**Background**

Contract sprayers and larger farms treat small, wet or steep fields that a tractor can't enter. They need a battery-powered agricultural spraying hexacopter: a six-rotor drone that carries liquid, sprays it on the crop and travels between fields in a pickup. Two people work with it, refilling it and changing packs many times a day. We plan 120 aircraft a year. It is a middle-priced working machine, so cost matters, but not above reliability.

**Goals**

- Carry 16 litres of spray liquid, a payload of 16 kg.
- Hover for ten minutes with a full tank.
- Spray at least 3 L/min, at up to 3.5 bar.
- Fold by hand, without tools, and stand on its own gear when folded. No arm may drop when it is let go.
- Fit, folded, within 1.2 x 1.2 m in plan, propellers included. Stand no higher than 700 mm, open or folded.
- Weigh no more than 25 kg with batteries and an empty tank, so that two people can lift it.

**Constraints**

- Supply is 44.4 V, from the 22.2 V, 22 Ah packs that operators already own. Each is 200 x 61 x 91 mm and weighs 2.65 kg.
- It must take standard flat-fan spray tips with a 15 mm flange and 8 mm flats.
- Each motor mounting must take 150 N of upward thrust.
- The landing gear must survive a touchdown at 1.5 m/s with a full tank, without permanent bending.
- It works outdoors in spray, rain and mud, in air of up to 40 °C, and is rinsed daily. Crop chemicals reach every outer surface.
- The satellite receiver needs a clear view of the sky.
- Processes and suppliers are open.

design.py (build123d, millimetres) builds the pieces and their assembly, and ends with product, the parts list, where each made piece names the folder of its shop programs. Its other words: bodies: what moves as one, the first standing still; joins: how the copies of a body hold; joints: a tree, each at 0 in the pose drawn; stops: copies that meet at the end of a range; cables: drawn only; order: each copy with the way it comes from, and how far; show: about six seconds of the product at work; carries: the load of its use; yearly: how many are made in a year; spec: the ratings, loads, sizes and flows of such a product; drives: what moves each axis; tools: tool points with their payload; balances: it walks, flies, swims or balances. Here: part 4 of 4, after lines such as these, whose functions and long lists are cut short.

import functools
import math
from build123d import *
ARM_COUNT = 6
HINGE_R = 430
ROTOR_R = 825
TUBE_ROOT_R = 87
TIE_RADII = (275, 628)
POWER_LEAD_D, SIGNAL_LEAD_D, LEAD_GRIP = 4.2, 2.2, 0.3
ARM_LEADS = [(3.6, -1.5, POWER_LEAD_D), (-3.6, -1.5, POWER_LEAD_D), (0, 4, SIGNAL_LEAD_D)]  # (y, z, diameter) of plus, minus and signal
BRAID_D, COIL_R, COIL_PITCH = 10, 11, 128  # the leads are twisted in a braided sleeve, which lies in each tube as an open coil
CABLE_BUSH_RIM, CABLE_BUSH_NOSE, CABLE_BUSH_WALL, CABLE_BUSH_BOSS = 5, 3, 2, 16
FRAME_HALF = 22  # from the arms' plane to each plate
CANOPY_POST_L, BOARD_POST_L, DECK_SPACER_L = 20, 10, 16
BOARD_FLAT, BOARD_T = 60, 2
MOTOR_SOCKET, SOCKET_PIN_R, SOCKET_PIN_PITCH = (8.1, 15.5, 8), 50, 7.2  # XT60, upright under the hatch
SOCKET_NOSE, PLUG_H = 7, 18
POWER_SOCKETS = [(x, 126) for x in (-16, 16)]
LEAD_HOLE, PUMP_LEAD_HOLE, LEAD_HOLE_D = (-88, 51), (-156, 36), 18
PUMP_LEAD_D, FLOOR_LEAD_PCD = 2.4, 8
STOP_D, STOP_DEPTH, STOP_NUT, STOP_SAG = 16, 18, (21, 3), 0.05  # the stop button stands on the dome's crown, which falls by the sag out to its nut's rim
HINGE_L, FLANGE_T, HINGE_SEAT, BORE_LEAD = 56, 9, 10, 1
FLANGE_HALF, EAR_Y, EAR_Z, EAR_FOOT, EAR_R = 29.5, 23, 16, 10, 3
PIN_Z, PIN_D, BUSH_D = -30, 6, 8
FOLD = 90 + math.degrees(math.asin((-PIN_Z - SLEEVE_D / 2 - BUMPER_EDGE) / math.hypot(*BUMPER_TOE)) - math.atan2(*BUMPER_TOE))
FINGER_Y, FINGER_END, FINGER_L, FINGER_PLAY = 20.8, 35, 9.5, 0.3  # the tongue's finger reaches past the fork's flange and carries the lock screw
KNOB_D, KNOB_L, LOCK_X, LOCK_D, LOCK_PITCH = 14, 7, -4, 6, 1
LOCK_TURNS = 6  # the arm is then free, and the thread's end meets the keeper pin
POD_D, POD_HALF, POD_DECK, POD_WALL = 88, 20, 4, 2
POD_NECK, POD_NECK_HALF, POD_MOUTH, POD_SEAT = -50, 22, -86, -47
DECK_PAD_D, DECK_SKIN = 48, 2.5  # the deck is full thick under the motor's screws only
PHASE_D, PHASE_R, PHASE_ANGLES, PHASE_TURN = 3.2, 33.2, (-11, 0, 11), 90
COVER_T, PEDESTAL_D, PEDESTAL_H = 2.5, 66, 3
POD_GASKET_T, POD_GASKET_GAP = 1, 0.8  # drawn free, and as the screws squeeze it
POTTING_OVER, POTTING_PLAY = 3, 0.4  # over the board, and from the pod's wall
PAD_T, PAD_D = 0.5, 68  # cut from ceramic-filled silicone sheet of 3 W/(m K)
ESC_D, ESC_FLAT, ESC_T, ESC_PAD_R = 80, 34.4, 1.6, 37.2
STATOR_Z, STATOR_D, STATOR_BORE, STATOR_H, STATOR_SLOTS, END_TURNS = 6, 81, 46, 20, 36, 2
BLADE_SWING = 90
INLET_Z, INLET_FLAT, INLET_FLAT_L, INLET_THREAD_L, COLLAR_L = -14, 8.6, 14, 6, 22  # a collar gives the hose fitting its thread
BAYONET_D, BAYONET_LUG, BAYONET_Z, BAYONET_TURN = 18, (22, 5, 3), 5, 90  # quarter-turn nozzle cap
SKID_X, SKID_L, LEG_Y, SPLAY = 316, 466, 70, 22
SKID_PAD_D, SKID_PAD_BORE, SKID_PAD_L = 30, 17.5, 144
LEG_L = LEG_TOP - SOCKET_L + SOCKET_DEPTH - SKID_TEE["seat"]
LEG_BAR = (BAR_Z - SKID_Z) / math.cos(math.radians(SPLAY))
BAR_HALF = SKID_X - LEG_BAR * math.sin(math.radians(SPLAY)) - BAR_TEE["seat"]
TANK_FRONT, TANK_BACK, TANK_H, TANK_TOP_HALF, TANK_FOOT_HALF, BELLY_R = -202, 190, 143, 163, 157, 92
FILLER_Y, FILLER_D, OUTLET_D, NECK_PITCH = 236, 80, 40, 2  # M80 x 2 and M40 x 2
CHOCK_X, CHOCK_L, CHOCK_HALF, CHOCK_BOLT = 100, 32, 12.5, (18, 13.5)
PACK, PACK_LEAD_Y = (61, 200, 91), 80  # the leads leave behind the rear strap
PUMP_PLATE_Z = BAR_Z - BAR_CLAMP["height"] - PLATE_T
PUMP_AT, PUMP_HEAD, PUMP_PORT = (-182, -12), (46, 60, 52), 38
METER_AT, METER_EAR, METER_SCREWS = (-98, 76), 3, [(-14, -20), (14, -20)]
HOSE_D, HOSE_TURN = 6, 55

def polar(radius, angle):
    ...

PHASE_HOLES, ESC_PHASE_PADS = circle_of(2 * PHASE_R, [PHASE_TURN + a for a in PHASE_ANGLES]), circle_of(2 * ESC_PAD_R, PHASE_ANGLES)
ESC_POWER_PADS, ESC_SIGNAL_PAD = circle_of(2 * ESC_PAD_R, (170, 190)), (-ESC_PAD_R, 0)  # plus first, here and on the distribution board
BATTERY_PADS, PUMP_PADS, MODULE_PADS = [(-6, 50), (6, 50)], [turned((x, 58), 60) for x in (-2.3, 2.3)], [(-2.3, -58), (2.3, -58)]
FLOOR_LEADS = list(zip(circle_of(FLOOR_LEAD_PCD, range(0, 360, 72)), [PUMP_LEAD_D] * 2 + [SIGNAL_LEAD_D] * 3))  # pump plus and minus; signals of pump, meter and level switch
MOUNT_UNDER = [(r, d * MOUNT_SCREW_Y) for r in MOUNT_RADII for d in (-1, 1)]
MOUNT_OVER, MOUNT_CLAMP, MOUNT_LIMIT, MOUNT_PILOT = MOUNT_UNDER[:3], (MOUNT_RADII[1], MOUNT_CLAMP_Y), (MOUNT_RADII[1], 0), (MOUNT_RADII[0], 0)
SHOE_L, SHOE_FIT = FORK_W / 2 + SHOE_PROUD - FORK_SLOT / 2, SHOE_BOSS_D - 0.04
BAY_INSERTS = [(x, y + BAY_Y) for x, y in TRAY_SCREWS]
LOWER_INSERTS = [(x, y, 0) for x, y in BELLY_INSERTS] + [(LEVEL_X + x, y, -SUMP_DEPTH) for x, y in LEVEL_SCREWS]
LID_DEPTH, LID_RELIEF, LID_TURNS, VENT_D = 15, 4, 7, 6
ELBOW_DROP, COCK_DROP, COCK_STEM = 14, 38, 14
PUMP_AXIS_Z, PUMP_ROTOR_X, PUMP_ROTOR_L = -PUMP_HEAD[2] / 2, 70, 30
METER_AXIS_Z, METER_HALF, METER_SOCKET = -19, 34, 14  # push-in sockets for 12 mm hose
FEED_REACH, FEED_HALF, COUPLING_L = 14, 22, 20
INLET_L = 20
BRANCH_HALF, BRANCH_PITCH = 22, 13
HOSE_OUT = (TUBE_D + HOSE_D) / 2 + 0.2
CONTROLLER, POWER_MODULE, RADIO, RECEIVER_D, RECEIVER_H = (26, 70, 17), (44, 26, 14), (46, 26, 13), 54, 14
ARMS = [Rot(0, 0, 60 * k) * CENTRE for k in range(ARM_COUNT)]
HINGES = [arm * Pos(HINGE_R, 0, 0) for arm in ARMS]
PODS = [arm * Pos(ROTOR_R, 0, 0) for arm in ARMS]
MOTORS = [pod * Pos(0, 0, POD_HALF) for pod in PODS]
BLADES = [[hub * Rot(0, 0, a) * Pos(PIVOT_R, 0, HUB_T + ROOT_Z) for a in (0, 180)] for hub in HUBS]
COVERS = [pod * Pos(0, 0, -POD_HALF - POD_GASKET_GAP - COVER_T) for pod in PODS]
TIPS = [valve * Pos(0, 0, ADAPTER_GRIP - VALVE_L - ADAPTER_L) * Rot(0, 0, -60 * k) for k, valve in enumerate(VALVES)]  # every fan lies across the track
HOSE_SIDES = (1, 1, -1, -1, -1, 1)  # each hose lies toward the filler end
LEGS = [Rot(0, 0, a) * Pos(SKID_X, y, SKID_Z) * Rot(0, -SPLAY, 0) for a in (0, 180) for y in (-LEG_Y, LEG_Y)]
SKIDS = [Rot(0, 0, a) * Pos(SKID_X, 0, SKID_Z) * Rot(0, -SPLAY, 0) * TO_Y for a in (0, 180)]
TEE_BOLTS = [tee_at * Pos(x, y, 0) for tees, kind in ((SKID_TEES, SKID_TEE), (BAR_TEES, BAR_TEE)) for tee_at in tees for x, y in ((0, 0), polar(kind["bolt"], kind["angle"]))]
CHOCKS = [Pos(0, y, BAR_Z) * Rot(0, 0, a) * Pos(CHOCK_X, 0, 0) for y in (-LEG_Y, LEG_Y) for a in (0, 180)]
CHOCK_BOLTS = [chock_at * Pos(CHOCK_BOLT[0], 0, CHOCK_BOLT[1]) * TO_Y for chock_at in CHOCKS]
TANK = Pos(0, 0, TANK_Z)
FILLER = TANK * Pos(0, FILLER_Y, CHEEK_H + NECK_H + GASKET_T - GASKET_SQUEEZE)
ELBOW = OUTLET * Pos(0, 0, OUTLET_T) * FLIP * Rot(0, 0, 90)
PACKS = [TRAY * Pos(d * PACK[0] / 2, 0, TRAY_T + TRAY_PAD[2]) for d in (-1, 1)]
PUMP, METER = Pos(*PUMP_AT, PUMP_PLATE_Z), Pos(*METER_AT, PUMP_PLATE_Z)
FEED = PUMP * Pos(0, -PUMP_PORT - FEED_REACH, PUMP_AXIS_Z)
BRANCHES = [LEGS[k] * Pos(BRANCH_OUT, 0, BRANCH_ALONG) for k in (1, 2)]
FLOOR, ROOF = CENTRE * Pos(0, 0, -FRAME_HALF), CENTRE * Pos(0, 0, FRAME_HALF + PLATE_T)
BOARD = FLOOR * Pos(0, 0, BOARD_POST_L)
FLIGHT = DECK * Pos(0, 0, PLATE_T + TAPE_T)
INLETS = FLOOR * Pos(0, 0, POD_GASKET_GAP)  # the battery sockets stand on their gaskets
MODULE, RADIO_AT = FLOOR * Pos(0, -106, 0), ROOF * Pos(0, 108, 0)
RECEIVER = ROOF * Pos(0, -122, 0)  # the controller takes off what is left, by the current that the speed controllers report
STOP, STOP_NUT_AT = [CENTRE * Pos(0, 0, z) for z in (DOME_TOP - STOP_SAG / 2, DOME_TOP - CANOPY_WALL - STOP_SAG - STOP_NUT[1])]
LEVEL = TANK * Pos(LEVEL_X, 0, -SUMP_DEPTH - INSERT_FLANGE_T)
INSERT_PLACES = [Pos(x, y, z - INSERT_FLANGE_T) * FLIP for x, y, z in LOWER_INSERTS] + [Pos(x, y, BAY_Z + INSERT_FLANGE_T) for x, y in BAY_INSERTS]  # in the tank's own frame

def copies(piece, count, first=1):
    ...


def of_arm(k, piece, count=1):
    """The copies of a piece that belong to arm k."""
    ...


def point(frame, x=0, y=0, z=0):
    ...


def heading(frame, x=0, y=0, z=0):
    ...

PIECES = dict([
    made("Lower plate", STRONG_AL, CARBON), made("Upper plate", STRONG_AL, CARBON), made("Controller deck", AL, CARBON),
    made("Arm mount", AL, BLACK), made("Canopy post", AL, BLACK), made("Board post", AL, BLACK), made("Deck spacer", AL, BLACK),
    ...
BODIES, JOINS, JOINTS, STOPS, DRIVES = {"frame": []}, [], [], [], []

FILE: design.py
for k in range(ARM_COUNT):
    n, hand = k + 1, "Blade CW" if k % 2 else "Blade CCW"
    one = lambda *pieces: [f"{piece}-{n}" for piece in pieces]
    blades, clamps, limits = of_arm(k // 2, hand, 2), of_arm(k, "Clamp screw", 3), of_arm(k, "Limit screw", 3)
    outer_rings, inner_rings, ties = of_arm(k, "Bearing outer ring", 2), of_arm(k, "Bearing inner ring", 2), of_arm(k, "Hose tie", 2)
    bushes, grommets, liners, dabs = of_arm(k, "Cable bush", 2), of_arm(k, "Phase grommet", 3), of_arm(k, "Hinge liner", 2), of_arm(k, "Balancing putty", 2)
    BODIES[f"arm {n}"] = [*one("Hinge tongue", "Hinge bush", "Lock washer", "Keeper pin", "Outer tube", "Motor pod", "Pod gasket", "Pod cover", "Thermal pad", "Speed controller", "Motor base", "Stator",
                               "Fold bumper", "Controller potting", "Breather patch", "Blade strap",
                               "Wave spring", "Nozzle stalk", "Stalk fitting", "Drip-stop valve", "Aiming nut", "Cap adapter", "Tip strainer", "Tip gasket", "Spray tip", "Nozzle cap"),
                          *clamps[1:], *limits[1:], ties[1], bushes[1], liners[1], *grommets, *outer_rings, *of_arm(k, "Side screw", 4),
                          *of_arm(k, "Cover screw", 4), *of_arm(k, "Controller screw", 2), *of_arm(k, "Motor screw", 4), *of_arm(k, "Stalk screw", 3)]
    BODIES[f"lock {n}"] = one("Lock screw")
    BODIES[f"rotor {n}"] = [*one("Motor bell", "Motor shaft", "Rotor yoke", "Magnet set", "Bearing spacer", "Shaft retainer", "Retainer screw", "Propeller hub", "Hub cap"),
                            *dabs, *of_arm(k, "Trim screw", 2),
                            *inner_rings, *of_arm(k, "Hub screw", 4), *of_arm(k, "Blade bush", 2), *of_arm(k, "Blade washer", 4), *of_arm(k, "Blade cushion", 2), *of_arm(k, "Blade screw", 2)]
    JOINS += [[ties[0], f"Inner tube-{n}", "tie"], [ties[1], f"Outer tube-{n}", "tie"],
              [bushes[0], f"Inner tube-{n}", "press"], [bushes[1], f"Outer tube-{n}", "press"], [f"Motor socket-{n}", "Distribution board-1", "solder"]]
    JOINS += [[*one(a, b), how] for a, b, how in (
        ("Root seal", "Inner tube", "press"), ("Arm mount", "Inner tube", "clamp"), ("Hinge fork", "Inner tube", "clamp"), ("Hinge tongue", "Outer tube", "clamp"), ("Motor pod", "Outer tube", "clamp"),
        ("Locating pin", "Hinge fork", "press"), ("Keeper pin", "Hinge tongue", "press"), ("Hinge bush", "Hinge tongue", "press"), ("Stator", "Motor base", "glue"), ("Magnet set", "Rotor yoke", "glue"),
        ("Rotor yoke", "Motor bell", "glue"), ("Motor shaft", "Motor bell", "press"), ("Fold bumper", "Hinge tongue", "press"),
        ("Controller potting", "Pod cover", "glue"), ("Breather patch", "Motor pod", "glue"), ("Blade strap", "Outer tube", "tie"))]
    JOINS += [[dab, f"Motor bell-{n}", "glue"] for dab in dabs]
    JOINS += [[grommet, f"Motor pod-{n}", "press"] for grommet in grommets]
    JOINS += [[outer_rings[1], f"Motor base-{n}", "press"]]  # the lower bearing's outer ring slides, for the wave spring
    JOINTS += [
        {"name": f"fold {n}", "type": "hinge", "on": "frame", "moves": f"arm {n}", "at": point(HINGES[k], z=PIN_Z), "axis": heading(HINGES[k], y=1), "range": [0, round(FOLD, 1)],
         "after": {f"lock {n}": 360 * LOCK_TURNS}, "holds_by": one("Lock screw", "Hinge fork")},
        {"name": f"lock {n}", "type": "screw", "on": f"arm {n}", "moves": f"lock {n}", "at": point(HINGES[k], LOCK_X, FINGER_END, EAR_Z), "axis": heading(HINGES[k], y=1),
         "pitch": LOCK_PITCH, "range": [0, 360 * LOCK_TURNS]},
        {"name": f"rotor {n}", "type": "hinge", "on": f"arm {n}", "moves": f"rotor {n}", "at": point(MOTORS[k], z=STATOR_Z + STATOR_H / 2), "axis": [0, 0, 1]}]
    for j, side in enumerate("ab"):
        BODIES[f"blade {n}{side}"] = [blades[j]]
        JOINTS.append({"name": f"blade {n}{side}", "type": "hinge", "on": f"rotor {n}", "moves": f"blade {n}{side}", "at": point(BLADES[k][j]), "axis": [0, 0, 1],
                       "holds_by": [f"Blade washer-{4 * k + 2 * j + 2}", blades[j]], "range": [-BLADE_SWING, BLADE_SWING]})
    STOPS += [{"joint": f"fold {n}", "at": at, "between": one(piece, "Hinge fork")} for at, piece in ((0, "Hinge tongue"), (round(FOLD, 1), "Fold bumper"))]
    STOPS.append({"joint": f"lock {n}", "at": 360 * LOCK_TURNS, "between": one("Lock screw", "Keeper pin")})
    # A full aircraft hovers at 2,700 rpm and 2.3 N m; the peak torque gives 119 N a rotor at 3,750 rpm. The speed is the motor's own, on fresh packs.
    DRIVES.append({"joint": f"rotor {n}", "by": one("Stator", "Magnet set"), "rated": 2.5, "peak": 4.5, "speed": 27000})

BODIES["filler cap"] = ["Filler cap-1", "Filler gasket-1", "Vent valve-1"]
JOINTS.append({"name": "filler", "type": "screw", "on": "frame", "moves": "filler cap", "at": point(FILLER), "axis": [0, 0, 1], "pitch": NECK_PITCH,
               "range": [0, 360 * LID_TURNS], "comes_out": True})
BODIES["pump rotor"] = ["Pump rotor-1"]
JOINTS.append({"name": "pump", "type": "hinge", "on": "frame", "moves": "pump rotor", "at": point(PUMP, PUMP_ROTOR_X, 0, PUMP_AXIS_Z), "axis": [1, 0, 0]})
DRIVES.append({"joint": "pump", "by": ["Pump-1", "Pump rotor-1"], "rated": 0.14, "peak": 0.3, "speed": 21000})
JOINS += [[f"{piece}-{n}", f"Skid-{(n + 1) // 2}", "press"] for piece in ("Skid pad", "Tube plug") for n in range(1, 5)]
JOINS += [[piece, "Tank-1", "weld"] for piece in ("Filler neck-1", "Outlet neck-1")]  # spin-welded
JOINS += [[piece, "Tank-1", "press"] for piece in copies("Tank insert", len(INSERT_PLACES))]
JOINS += [[f"Tank chock-{n}", f"Crossbar-{(n + 1) // 2}", "clamp"] for n in range(1, 5)]
JOINS += [["Vent valve-1", "Filler cap-1", "snap"], ["Filler gasket-1", "Filler cap-1", "press"], ["Tank strainer-1", "Outlet elbow-1", "press"],
          ["Filler basket-1", "Filler neck-1", "rests"], ["Drain cock-1", "Outlet elbow-1", "press"]]
JOINS += [["Rim seal-1", "Lower plate-1", "glue"], [f"Breather patch-{ARM_COUNT + 1}", "Lower plate-1", "glue"], ["Floor grommet-1", "Lower plate-1", "press"]]
JOINS += [["Controller pad-1", "Controller deck-1", "glue"], ["Flight controller-1", "Controller pad-1", "glue"], ["Power module-1", "Lower plate-1", "glue"],
          ["Radio receiver-1", "Upper plate-1", "glue"], ["Satellite receiver-1", "Upper plate-1", "glue"]]
JOINS += [["Feed tee-1", "Pump-1", "press"], ["Inlet fitting-1", "Pump-1", "press"], ["Feed coupling-1", "Feed tee-1", "press"], ["Feed coupling-2", "Feed tee-1", "press"]]
JOINS += [[f"{piece} plug-{n}", f"{piece} socket-{n}", "press"] for piece, count in (("Battery", 2), ("Motor", ARM_COUNT)) for n in range(1, count + 1)]
for n in (1, 2):
    JOINS += [[f"Tray pad-{n}", "Battery tray-1", "glue"], [f"Pack end guard-{n}", f"Battery pack-{n}", "glue"],
              [f"Branch tie-{n}", f"Leg-{n + 1}", "tie"], [f"Branch tie-{n}", f"Hose branch-{n}", "tie"]]
    JOINS += [[f"Battery strap-{n}", held, "tie"] for held in ("Battery tray-1", "Battery pack-1", "Battery pack-2")]


# ---- Order of assembly

ABOVE, BELOW = [0, 0, 1], [0, 0, -1]


def put(names, way=None, travel=40):
    step = {"put": [names] if isinstance(names, str) else names}
    return {**step, "from": way, "travel": travel} if way else step


def group(name, steps, way=None, travel=40):
    return [{"group": name, "steps": steps}, put("@" + name, way, travel)]


def tied(names):
    return {"put": names, "in_place": "tied"}


def tee_bolt_steps(numbers):
    return [step for n in numbers for step in (put(f"Tee bolt-{n}", heading(TEE_BOLTS[n - 1], z=1), 40), put(f"Tee nut-{n}", heading(TEE_BOLTS[n - 1], z=-1), 10))]


def gear_side_steps(side):
    legs, ends = of_arm(side, "Leg", 2), [heading(SKIDS[side], z=d) for d in (1, -1)]
    up, steps = heading(LEGS[2 * side], z=1), [put(f"Skid-{side + 1}")]
    for j in (0, 1):
        n = 2 * side + j + 1
        steps += [put(f"Skid tee-{n}", ends[1 - j], SKID_L / 2), put(legs[j], up), put(f"Bar tee-{n}", up, LEG_L - LEG_BAR + 40), put(f"Leg socket-{n}", up),
                  *tee_bolt_steps([2 * n - 1, 2 * n, 2 * n + 7]), put(f"Leg bolt-{n}", heading(LEGS[n - 1], y=1)), put(f"Leg nut-{n}", heading(LEGS[n - 1], y=-1), 10)]
    for j in (0, 1):
        steps += [put(f"Skid pad-{2 * side + j + 1}", ends[j], SKID_PAD_L + 5), put(f"Tube plug-{2 * side + j + 1}", ends[j], 15)]
    return steps


def motor_steps(k):
    """The bell is balanced with its yoke and magnets before it goes on."""
    n, outer, inner = k + 1, of_arm(k, "Bearing outer ring", 2), of_arm(k, "Bearing inner ring", 2)
    bell = [put(f"Motor bell-{n}"), put(f"Motor shaft-{n}", ABOVE), put(f"Rotor yoke-{n}", BELOW, 10), put(f"Magnet set-{n}", BELOW, 30), put(of_arm(k, "Balancing putty", 2), BELOW, 30)]
    return [put(f"Motor base-{n}"), put([outer[1], inner[1]], BELOW, 30), put(f"Bearing spacer-{n}", BELOW, 25), put([outer[0], inner[0]], BELOW, 10), put(f"Stator-{n}", ABOVE, 25),
            *group(f"bell {n}", bell, ABOVE), put(f"Shaft retainer-{n}", BELOW, 10), put(f"Retainer screw-{n}", BELOW, 15)]


def pod_steps(k):
    n = k + 1
    return [put(f"Motor pod-{n}"), put(of_arm(k, "Phase grommet", 3), BELOW, 45), put(f"Breather patch-{n}", ABOVE, 10), put(f"Wave spring-{n}", ABOVE, 10),
            *group(f"motor {n}", motor_steps(k), ABOVE, 15), put(of_arm(k, "Motor screw", 4), BELOW, 50)]


def closing_steps(k):
    """The arm's and the motor's leads reach 80 mm out of the pod. They are soldered into the loose board, trimmed and inspected with both its faces free.
    Only then does the cover come under the board, which is screwed down and potted; the loops lie over it as the pod is closed."""
    n = k + 1
    lid = [put(f"Speed controller-{n}"), *group(f"heat sink {n}", [put(f"Pod cover-{n}"), put(f"Thermal pad-{n}", ABOVE, 10)], BELOW, 10),
           put(of_arm(k, "Controller screw", 2), ABOVE, 12), {"put": [f"Controller potting-{n}"], "in_place": "poured"}, put(f"Pod gasket-{n}", ABOVE, 20)]
    quarter_turn = {"at": point(TIPS[k]), "axis": ABOVE, "angle": -BAYONET_TURN}
    return [*group(f"pod cover {n}", lid, BELOW, 80), put(of_arm(k, "Cover screw", 4), BELOW, 12), put(f"Nozzle stalk-{n}", BELOW, 10), put(of_arm(k, "Stalk screw", 3), BELOW, 12),
            put(f"Stalk fitting-{n}", heading(ARMS[k], x=-1), 8), *[put(f"{piece}-{n}", BELOW, 25) for piece in ("Drip-stop valve", "Aiming nut", "Cap adapter", "Tip strainer")],
            {"group": f"cap {n}", "steps": [put(f"Nozzle cap-{n}"), put(f"Spray tip-{n}", ABOVE, 30), put(f"Tip gasket-{n}", ABOVE, 20)]}, {**put(f"@cap {n}", BELOW, 15), "turn": quarter_turn}]


def arm_steps(k):
    n, out, back, left, right = k + 1, *(heading(ARMS[k], *way) for way in ((1, 0), (-1, 0), (0, 1), (0, -1)))
    clamps, limits, sides = of_arm(k, "Clamp screw", 3), of_arm(k, "Limit screw", 3), of_arm(k, "Side screw", 4)
    fixed = lambda j: [put(limits[j], ABOVE, 10), put(clamps[j], right, 20), *([put(sides[2 * j - 2], left, 8), put(sides[2 * j - 1], right, 8)] if j else [])]
    outer = [put(f"Hinge tongue-{n}"), put(f"Hinge bush-{n}", left, 15), put(f"Fold bumper-{n}", back, 12), put(f"Hinge liner-{2 * n}", out, 60), put(f"Outer tube-{n}", out, 50), *fixed(1),
             put(f"Cable bush-{2 * n}", out, 10), *group(f"pod {n}", pod_steps(k), out, 45), *fixed(2)]
    return [put(f"Hinge fork-{n}"), put(f"Locating pin-{n}", out, 10), {"put": [f"Brake shoe-{n}"], "path": [[SHOE_L * v for v in left], [0, 0, -20]]},
            put(f"Hinge liner-{2 * n - 1}", back, 60), put(f"Inner tube-{n}", back, 50), *fixed(0), put(f"Root seal-{n}", back, 110), put(f"Cable bush-{2 * n - 1}", back, 10),
            *group(f"outer arm {n}", outer, out, 20), put(of_arm(k, "Friction lining", 2), BELOW, 30),
            *group(f"pin {n}", [put(f"Hinge pin-{n}"), put(f"Disc spring stack-{n}", left, 50)], right, 50), put(f"Hinge nut-{n}", left, 12),
            put(f"Lock washer-{n}", left, 10), put(f"Lock screw-{n}", left, 25), put(f"Keeper pin-{n}", back, 20), *closing_steps(k)]


def propeller_steps(k):
    """With a matched pair of blades; the trim screws are chosen on the balancer."""
    n, washers = k + 1, of_arm(k, "Blade washer", 4)
    return [put(f"Propeller hub-{n}"), put(of_arm(k, "Blade bush", 2), ABOVE, 16), put(washers[0::2], ABOVE, 16), put(of_arm(k // 2, "Blade CW" if k % 2 else "Blade CCW", 2), ABOVE, 30),
            put(washers[1::2], ABOVE, 12), put(of_arm(k, "Blade cushion", 2), ABOVE, 12), put(f"Hub cap-{n}", ABOVE, 10), put(of_arm(k, "Blade screw", 2), ABOVE, 30),
            put(of_arm(k, "Trim screw", 2), BELOW, 10)]


TANK_STEPS = [put("Tank-1"), put(copies("Tank insert", len(LOWER_INSERTS)), BELOW, 15), put(copies("Tank insert", len(BAY_INSERTS), len(LOWER_INSERTS) + 1), ABOVE, 110),
              put("Filler neck-1", ABOVE, 10), put("Outlet neck-1", BELOW, 10), put("Filler basket-1", ABOVE, 50),
              put("Battery tray-1", ABOVE, 110), put(copies("Tray washer", 4), ABOVE, 15), put(copies("Tray screw", 4), ABOVE, 15), put(copies("Tray pad", 2), ABOVE, 110),
              put("Level switch-1", BELOW, 10), put(copies("Switch screw", 2), BELOW, 12),
              *group("filler cap", [put("Filler cap-1"), put("Filler gasket-1", BELOW, 20), put("Vent valve-1", ABOVE, 14)], ABOVE, 20)]
OUTLET_STEPS = [put("Outlet cap-1"), put("Outlet elbow-1", BELOW, 12), put("Drain cock-1", BELOW, 20), put("Outlet gasket-1", ABOVE, 20), put("Tank strainer-1", ABOVE, 25)]
PUMP_STEPS = [put("Pump plate-1"), put(["Pump-1", "Pump rotor-1"], BELOW, 20), put(copies("Pump screw", 4), ABOVE, 15), put("Feed tee-1", [0, -1, 0], 15),
              put("Feed coupling-1", [1, 0, 0], 14), put("Feed coupling-2", [-1, 0, 0], 14), put("Inlet fitting-1", [0, 1, 0], 15), put("Lead grommet-1", ABOVE, 10),
              put("Flow meter-1", BELOW, 20), put(copies("Meter bolt", 2), BELOW, 14), put(copies("Meter nut", 2), ABOVE, 10)]
CHOCK_STEPS = [step for n, (at, bolt) in enumerate(zip(CHOCKS, CHOCK_BOLTS), 1) for step in (
    put(f"Tank chock-{n}", heading(at, x=1), BAR_HALF - CHOCK_X + 5), put(f"Chock bolt-{n}", heading(bolt, z=1), 35), put(f"Chock nut-{n}", heading(bolt, z=-1), 10))]
BOARD_STEPS = [put("Distribution board-1"), put(copies("Motor socket", 6), ABOVE, 10)]
UNDER_SCREWS, OVER_SCREWS = ARM_COUNT * len(MOUNT_UNDER), ARM_COUNT * len(MOUNT_OVER)
FLOOR_STEPS = [put("Lower plate-1"), put("Rim seal-1", ABOVE, 10), put(copies("Arm mount", ARM_COUNT), ABOVE, 10), put(copies("Mount screw", UNDER_SCREWS), BELOW, 12),
               put(copies("Board post", 4), ABOVE, 10), put(copies("Board post screw", 4), BELOW, 10), put(copies("Socket gasket", 2), ABOVE, 10), put(copies("Battery socket", 2), ABOVE, 15),
               put(copies("Socket screw", 4), BELOW, 12), put("Floor grommet-1", ABOVE, 10), put(f"Breather patch-{ARM_COUNT + 1}", ABOVE, 10),
               put("Power module-1", ABOVE, 10), *group("board", BOARD_STEPS, ABOVE, 10)]
ROOF_STEPS = [put("Upper plate-1"), put(copies("Canopy post", 4), ABOVE, 10), put(copies("Post screw", 4), BELOW, 12), put(["Radio receiver-1", "Satellite receiver-1"], ABOVE, 10)]
ORDER = [*TANK_STEPS, *group("outlet", OUTLET_STEPS, BELOW), put(copies("Bar clamp", 4), BELOW, 15), put(copies("Crossbar", 2), BELOW, 15), put(copies("Bar clamp", 4, 5), BELOW, 15),
         *group("pump", PUMP_STEPS, BELOW, 40), put(copies("Tank washer", 8), BELOW, 10), put(copies("Tank screw", 8), BELOW, 45), *CHOCK_STEPS,
         *group("left gear", gear_side_steps(1), [-1, 0, 0], 40), *group("right gear", gear_side_steps(0), [1, 0, 0], 40), *tee_bolt_steps([10, 12, 14, 16]),
         *group("floor", FLOOR_STEPS, ABOVE, 20), put(copies("Leg screw", 12), ABOVE, 15), *group("roof", ROOF_STEPS, ABOVE, 20), put(copies("Mount screw", OVER_SCREWS, UNDER_SCREWS + 1), ABOVE, 12)]
for k in range(ARM_COUNT):
    n, out = k + 1, heading(ARMS[k], x=1)
    ORDER += [*group(f"arm {n}", arm_steps(k), out, 80), put(f"Root limit screw-{n}", ABOVE, 12), put(f"Root clamp screw-{n}", ABOVE, 40), put(f"Motor plug-{n}", ABOVE, 2 * SOCKET_NOSE)]
ORDER += [put(copies("Deck spacer", 4), ABOVE), put("Controller deck-1", ABOVE), put(copies("Deck screw", 4), ABOVE), put("Controller pad-1", ABOVE), put("Flight controller-1", ABOVE),
          put("Hose branch-1", [1, 0, 0], 20), put("Hose branch-2", [-1, 0, 0], 20), tied(copies("Branch tie", 2)), tied(copies("Hose tie", 12)), tied(copies("Blade strap", ARM_COUNT)),
          *group("canopy", [put("Canopy-1"), put("Stop button-1", ABOVE, 25), put("Button nut-1", BELOW, 25)], ABOVE, 100), put(copies("Canopy washer", 4), ABOVE, 10), put(copies("Canopy screw", 4), ABOVE, 12)]
for k in range(ARM_COUNT):
    ORDER += [*group(f"propeller {k + 1}", propeller_steps(k), ABOVE, 30), put(of_arm(k, "Hub screw", 4), ABOVE, 40)]
for n in (1, 2):
    ORDER += [{"group": f"pack {n}", "steps": [put(f"Battery pack-{n}"), put(f"Pack end guard-{n}", [0, -1, 0], 5)]}, {"put": [f"@pack {n}"], "path": [[0, 0, 50], [0, -330, 0]]}]
ORDER += [tied(copies("Battery strap", 2)), put(copies("Battery plug", 2), BELOW, 15)]


# ---- Cables and hoses

def via(body, frame, at, way):
    return [body, point(frame, *at), heading(frame, *way)]


def cable(d, finish, *through):
    return {"d": d, "finish": finish, "through": list(through)}


def laid(line, spread, angle, twist):
    """One lead of a twisted bundle. It lies spread from the bundle's line of (place, heading), and winds round it by twist from each place to the next."""
    side, lead = Vector(0, 1, 0), []
    for k, (at, way) in enumerate((Vector(at), Vector(way).normalized()) for at, way in line):
        side, (c, s) = (side - way * side.dot(way)).normalized(), polar(spread, angle + k * twist)
        out, step = side * c + way.cross(side) * s, (at - line[k - 1 if k else 1][0]).length
        lead.append((tuple(at + out), tuple(way + way.cross(out) * math.radians(twist) / step)))
    return lead


def coil(x):
    """The sleeved bundle's place along an arm. It runs straight through the hinge, and the two coils store 65 mm, of which the fold draws 52."""
    along = abs(x - HINGE_R) - COIL_START
    grown = max(min(along, COIL_STEPS * COIL_STEP - along, COIL_PITCH / 2), 0)
    return Vector(x, *polar(COIL_R * math.sin(math.pi * grown / COIL_PITCH) ** 2, 360 * x / COIL_PITCH))


COIL_START, COIL_STEP, COIL_STEPS = 24, COIL_PITCH / 8, 18
BUNDLE = [(coil(x), coil(x + 1) - coil(x - 1)) for x in sorted(HINGE_R + way * (COIL_START + k * COIL_STEP) for way in (-1, 1) for k in range(COIL_STEPS + 1))]
LAY = [(POWER_LEAD_D / 2, 0), (POWER_LEAD_D / 2, 180), (2.4, 90)]  # of plus, minus and signal in the bundle
LOOP_SIDES = (1, -1, 1, 1, -1, 1)  # each plug's service loop turns away from the battery leads and the compass
X, Y, Z, NX, NY, NZ = (1, 0, 0), (0, 1, 0), (0, 0, 1), (-1, 0, 0), (0, -1, 0), (0, 0, -1)
RED, DARK, GREY, HOSE, BRAID = "#b3201a rubber", "black rubber", "#d8d8d8 rubber", "#1a1a1c rubber", "#232326 plastic"
WORLD = Location()

# Supply: two 6S packs in series, 44.4 V, 105 A in a loaded hover, 355 A for seconds; 8 AWG leads through the two anti-spark plugs, which are the only isolator.
#   Each pack has its own protection board. As in all such aircraft, the motors' rail has no fuse: each speed controller limits its own current and watches its own heat.
#   44.4 V rail: distribution board -> XT60 and two 12 AWG leads in each arm -> speed controller (18 A hovering, cut off at 60 A) -> three phase leads -> stator.
#   44.4 V, 1.4 A: distribution board -> 3 A fuse -> pump with its own controller.  44.4 V, 0.4 A: distribution board -> 1 A fuse -> power module.
#   5 V rail, 3 A: power module -> flight controller -> radio receiver, satellite receiver, flow meter, level switch.
#   Signals: flight controller -> one twisted lead to each speed controller, which answers with its current and temperature, and one to the pump.
#   There are no brakes or encoders; the radio disarms the motors, and the stop button, read only while they are disarmed, keeps them so.
#   Phase leads, pump leads and the arms' leads at the speed controller are soldered. Hoses and the arms' braided polyester sleeves are drawn as cables
CABLES = []
for k in range(ARM_COUNT):
    arm, inner, pod_at = f"arm {k + 1}", ARMS[k], PODS[k]
    pad_z, plug_top, turn = PEDESTAL_H + PAD_T + ESC_T - POD_HALF - POD_GASKET_GAP, BOARD_POST_L + BOARD_T + MOTOR_SOCKET[2] + PLUG_H - FRAME_HALF, LOOP_SIDES[k]
    along_arm = lambda line: [via("frame" if tuple(at)[0] < HINGE_R else arm, inner, at, way) for at, way in line]

    def through_hinge(j):
        """From bush to bush."""
        y, z, _ = ARM_LEADS[j]
        first, last = ([((end + way * x, y, z), X) for x in (-CABLE_BUSH_NOSE, CABLE_BUSH_RIM)[::way]] for end, way in ((TUBE_ROOT_R, 1), (ROTOR_R + POD_SEAT, -1)))
        lead = laid(BUNDLE[:-1], *LAY[j], 90)
        return along_arm(first + lead + last)

    # A service loop: 100 mm of paired lead arch over from the plug to the bush, so the plug lifts 50 mm through the hatch with the arm clamped
    service = [((56, 15 * turn, 37), (0.2, turn, 0.2)), ((64, 31 * turn, 18), (0, -0.3 * turn, -1)), ((65, 11 * turn, 3), (0.5, -0.85 * turn, -0.25))]
    for j, (pad, colour, s) in enumerate(zip(ESC_POWER_PADS, (RED, DARK), (1, -1))):
        loop = [((-9, 4 * s, 0), X), ((4.5, 17.5 * s, 0), (0, s, 0)), ((-9, 31 * s, 0), NX), ((-28, 19 * s, 3), (-0.65, -s, -0.05)), ((*pad, pad_z + POTTING_OVER), NZ), ((*pad, pad_z), NZ)]
        arch = laid([((SOCKET_PIN_R, 0, plug_top), Z), *service], *LAY[j], 12 * turn)[1:]
        CABLES.append(cable(POWER_LEAD_D, colour, *along_arm([((SOCKET_PIN_R, s * SOCKET_PIN_PITCH / 2, plug_top), Z), *arch]), *through_hinge(j), *[via(arm, pod_at, *p) for p in loop]))
    side, z = 1 if k in (0, 1, 5) else -1, ARM_LEADS[2][1]
    loop = [((0, 0, z), X), ((7, 0, z - 7), NZ), ((0, 0, z - 14), NX), ((-29, 0, z - 8), NX), ((*ESC_SIGNAL_PAD, pad_z + POTTING_OVER), NZ), ((*ESC_SIGNAL_PAD, pad_z), NZ)]
    CABLES.append(cable(SIGNAL_LEAD_D, GREY, via("frame", FLIGHT, (side * 19, (0, 18, 18, 0, -18, -18)[k], 8), (side, 0, 0)), *along_arm([((57, 15 * turn, 19), (1, 0, -0.2))]),
                        *through_hinge(2), *[via(arm, pod_at, *p) for p in loop]))
    CABLES.append(cable(BRAID_D, BRAID, *along_arm(BUNDLE)))
    for pad, (x, y), r in zip(ESC_PHASE_PADS, PHASE_HOLES[::-1], (30, 25, 20)):
        loop = [via(arm, pod_at, (*polar(r, a), up), (*polar(1, a - 90), 0)) for a, up in ((-60, 7), (-120, 8.5), (-180, 8.5), (-220, 6))]
        CABLES.append(cable(PHASE_D, DARK, *[via(arm, pod_at, (*pad, pad_z + z), Z) for z in (0, POTTING_OVER)], *loop, *[via(arm, MOTORS[k], (x, y, z), Z) for z in (-DECK_SKIN - 1, STATOR_Z - END_TURNS)]))
    sy, sz = polar(1, -90 + HOSE_SIDES[k] * HOSE_TURN)
    hose_at = lambda body, x, out=HOSE_OUT: via(body, inner, (x, sy * out, sz * out), X)
    branch, port = BRANCHES[side < 0], (k + 1) % 3 - 1
    CABLES.append(cable(HOSE_D, HOSE, via("frame", branch, (0, port * BRANCH_PITCH, BRANCH_HALF - 8), Z), via("frame", branch, (0, port * BRANCH_PITCH, BRANCH_HALF + 6), Z),
                        *[via("frame", WORLD, (side * 162, -60, 462), (-side * 0.15, -1, 0.3))] * (k > 3), *[via("frame", inner, (TIE_RADII[0] - 62, sy * 8, -52), (1, sy * 0.3, 0.9))] * (k in (1, 2)),
                        hose_at("frame", TIE_RADII[0] - 12), hose_at("frame", TIE_RADII[0] + 30), hose_at("frame", HINGE_R - HINGE_L, 27), hose_at(arm, HINGE_R + HINGE_L, 27),
                        hose_at(arm, TIE_RADII[1] - 30), hose_at(arm, TIE_RADII[1] + 20), *[via(arm, COVERS[k], (x, 0, INLET_Z), X) for x in (POD_MOUTH, -INLET_FLAT - 8)]))

PAIR = 3.3  # the 8 AWG leads are laced side by side, and each pack's pair has half a twist, which keeps their field from the compass
for j, (pack_at, (sx, sy)) in enumerate(zip(PACKS, POWER_SOCKETS)):
    for d, colour in ((-1, RED), (1, DARK)):
        CABLES.append(cable(6.5, colour, via("frame", pack_at, (0, PACK_LEAD_Y + d * PAIR, PACK[2]), Z), via("frame", INLETS, (1.4 * sx + d * PAIR, sy - 30, -47), (-sx, 80, 8)),
                            via("frame", INLETS, (sx, sy - d * 5, -24), Z)))
    CABLES.append(cable(6.5, (RED, DARK)[j], via("frame", INLETS, (sx, sy + (5, -5)[j], 10), Z), via("frame", FLOOR, ((-PAIR, PAIR)[j], 88, 38), NY), via("frame", BOARD, (*BATTERY_PADS[j], BOARD_T), NZ)))
CABLES.append(cable(6.5, DARK, via("frame", INLETS, (POWER_SOCKETS[0][0], POWER_SOCKETS[0][1] - 5, 10), (-0.3, 0, 1)), via("frame", FLOOR, (0, POWER_SOCKETS[0][1] + 2, 36), (1, 0.4, 0)),
                    via("frame", INLETS, (POWER_SOCKETS[1][0], POWER_SOCKETS[1][1] + 5, 10), (-0.3, 0, -1))))


def down_the_side(lead):
    """From grommet to grommet, round the tank's left side."""
    (dx, dy), _ = FLOOR_LEADS[lead]
    return [via("frame", FLOOR, (LEAD_HOLE[0] + dx, LEAD_HOLE[1] + dy, 6), NZ), via("frame", FLOOR, (LEAD_HOLE[0] + dx, LEAD_HOLE[1] + dy, -10), NZ),
            via("frame", WORLD, (-150 + dx, 36 + dy, 425), (-1, 0, -1.2)), via("frame", WORLD, (-172 + dx, 36 + dy, 350), NZ), via("frame", WORLD, (-166 + dx, 36 + dy, 260), (0.15, 0, -1)),
            *(via("frame", WORLD, (PUMP_LEAD_HOLE[0] + dx, PUMP_LEAD_HOLE[1] + dy, PUMP_PLATE_Z + z), NZ) for z in (8, -4))]


for j, (d, colour, to_pump, to_module) in enumerate(zip((-1, 1), (RED, DARK), PUMP_PADS, MODULE_PADS)):
    CABLES.append(cable(PUMP_LEAD_D, colour, via("frame", BOARD, (*to_pump, BOARD_T), Z), *down_the_side(j), via("frame", PUMP, (40 + d * 2, 23, PUMP_AXIS_Z), NY)))
    CABLES.append(cable(PUMP_LEAD_D, colour, via("frame", BOARD, (*to_module, BOARD_T), Z), via("frame", BOARD, (d * 2.5, -72, 16), NY), via("frame", MODULE, (d * 2.5, POWER_MODULE[1] / 2, 7), NY)))

CABLES += [
    cable(2.2, GREY, via("frame", FLIGHT, (-19, 23, 8), NX), *down_the_side(2), via("frame", PUMP, (48, 23, PUMP_AXIS_Z), NY)),
    cable(2.2, GREY, via("frame", FLIGHT, (-19, 12, 8), NX), *down_the_side(3), via("frame", METER, (0, -16, -12), Y)),
    cable(2.2, GREY, via("frame", FLIGHT, (-19, 7, 8), NX), *down_the_side(4)[:4], via("frame", TANK, (-152, 30, 22), (0.6, -0.3, -1)), via("frame", TANK, (-90, 4, -18), X), via("frame", LEVEL, (-9, 0, -5), X)),
    cable(3, GREY, via("frame", MODULE, (14, POWER_MODULE[1] / 2, 7), Y), via("frame", FLIGHT, (10, -CONTROLLER[1] / 2, 6), Y)),
    cable(2.2, GREY, via("frame", RADIO_AT, (0, -RADIO[1] / 2, 6), NY), via("frame", FLIGHT, (0, CONTROLLER[1] / 2, 12), NY)),
    cable(3, GREY, via("frame", RECEIVER, (0, RECEIVER_D / 2, 5), Y), via("frame", FLIGHT, (-5, -CONTROLLER[1] / 2, 12), Y)),
    # The stop button's lead lies in a loop over the flight controller, so that the canopy lifts far enough to unplug it
    cable(2.2, GREY, via("frame", FLIGHT, (12, CONTROLLER[1] / 2, 12), Y), *[via("frame", FLIGHT, at, way) for at, way in (
        ((12, 48, 23), Z), ((14, 35, 33), (0.3, -1, 0)), ((30, 0, 28), NY), ((0, -30, 25), NX), ((-30, 0, 23), Y), ((-15, 8.7, 22), (0.866, -0.5, 0)))],
          via("frame", STOP, (0, 0, -STOP_DEPTH), Z)),
    cable(12, HOSE, via("frame", ELBOW, (20, 0, -ELBOW_DROP), X), via("frame", WORLD, (-42, METER_AT[1], 180), NX), via("frame", METER, (METER_HALF - METER_SOCKET, 0, METER_AXIS_Z), NX)),
    cable(12, HOSE, *[via("frame", METER, (x, 0, METER_AXIS_Z), NX) for x in (METER_SOCKET - METER_HALF, -METER_HALF)],
          *[via("frame", PUMP, (0, PUMP_PORT + y, PUMP_AXIS_Z), NY) for y in (INLET_L, INLET_L - 6)])]
for branch, way in zip(BRANCHES, (1, -1)):
    run = [via("frame", WORLD, (170, FEED.position.Y, FEED.position.Z), X)] if way > 0 else []
    CABLES.append(cable(10, HOSE, *[via("frame", FEED, (way * (FEED_HALF + x), 0, 0), (way, 0, 0)) for x in (COUPLING_L - 8, COUPLING_L)], *run, via("frame", WORLD, (way * 250, -15, 192), (0, 1, 0.7)),
                        via("frame", WORLD, (way * 226, 44, 272), (-way * 0.37, 0.35, 0.93)), via("frame", branch, (0, 0, 8 - BRANCH_HALF), Z)))



def every(joint, value):
    return {f"{joint} {n}": value * (-1 if joint == "rotor" and n % 2 == 0 else 1) for n in range(1, ARM_COUNT + 1)}


def swing(angle):
    return {f"blade {n}{side}": way * angle for n in range(1, ARM_COUNT + 1) for side, way in (("a", 1), ("b", -1))}


SHOW = [{"move": {**every("rotor", 1440), "pump": 1440}, "seconds": 2.6, "steady": True},
        {"move": {**swing(BLADE_SWING), **every("lock", 360 * LOCK_TURNS)}, "seconds": 0.8}, {"move": every("fold", 95), "seconds": 1.2},
        {"move": every("fold", 0), "seconds": 1.0}, {"move": {**swing(0), **every("lock", 0)}, "seconds": 0.6}]

product = {
    "name": "Agricultural spraying hexacopter drone, 16 L",
    "yearly": 120,
    "pieces": PIECES, "bodies": BODIES, "joins": JOINS, "joints": JOINTS, "stops": STOPS, "drives": DRIVES,
    "tools": [{"on": "Tank-1", "at": point(TANK, z=TANK_H / 2), "payload_kg": 16}],
    "balances": True,
    "carries": [{"on": ["Tank-1"], "newtons": 160}],
    "cables": CABLES, "order": ORDER, "show": SHOW,
    "spec": {
        "grams": 20800,
        "size": [1720, None, 610],
        "volts": 44.4, "watts": 4600, "run_hours": 0.17,  # hovering full; the peak is 15.8 kW
        "use": "outdoor, wet", "rpm": 4500,
        "loads": [{"on": "Motor pod-1", "newtons": 150, "way": [0, 0, 1], "at": point(MOTORS[0])}],
        "flows": [{"of": "water", "bar": 0, "in": point(FILLER, z=-8), "out": point(ELBOW, 18, 0, -ELBOW_DROP), "bore": 5},
                  {"of": "water", "bar": 3.5, "in": point(COVERS[0], -INLET_FLAT - 8, 0, INLET_Z), "out": point(TIPS[0], z=-7), "bore": 2.5}],
    },
}
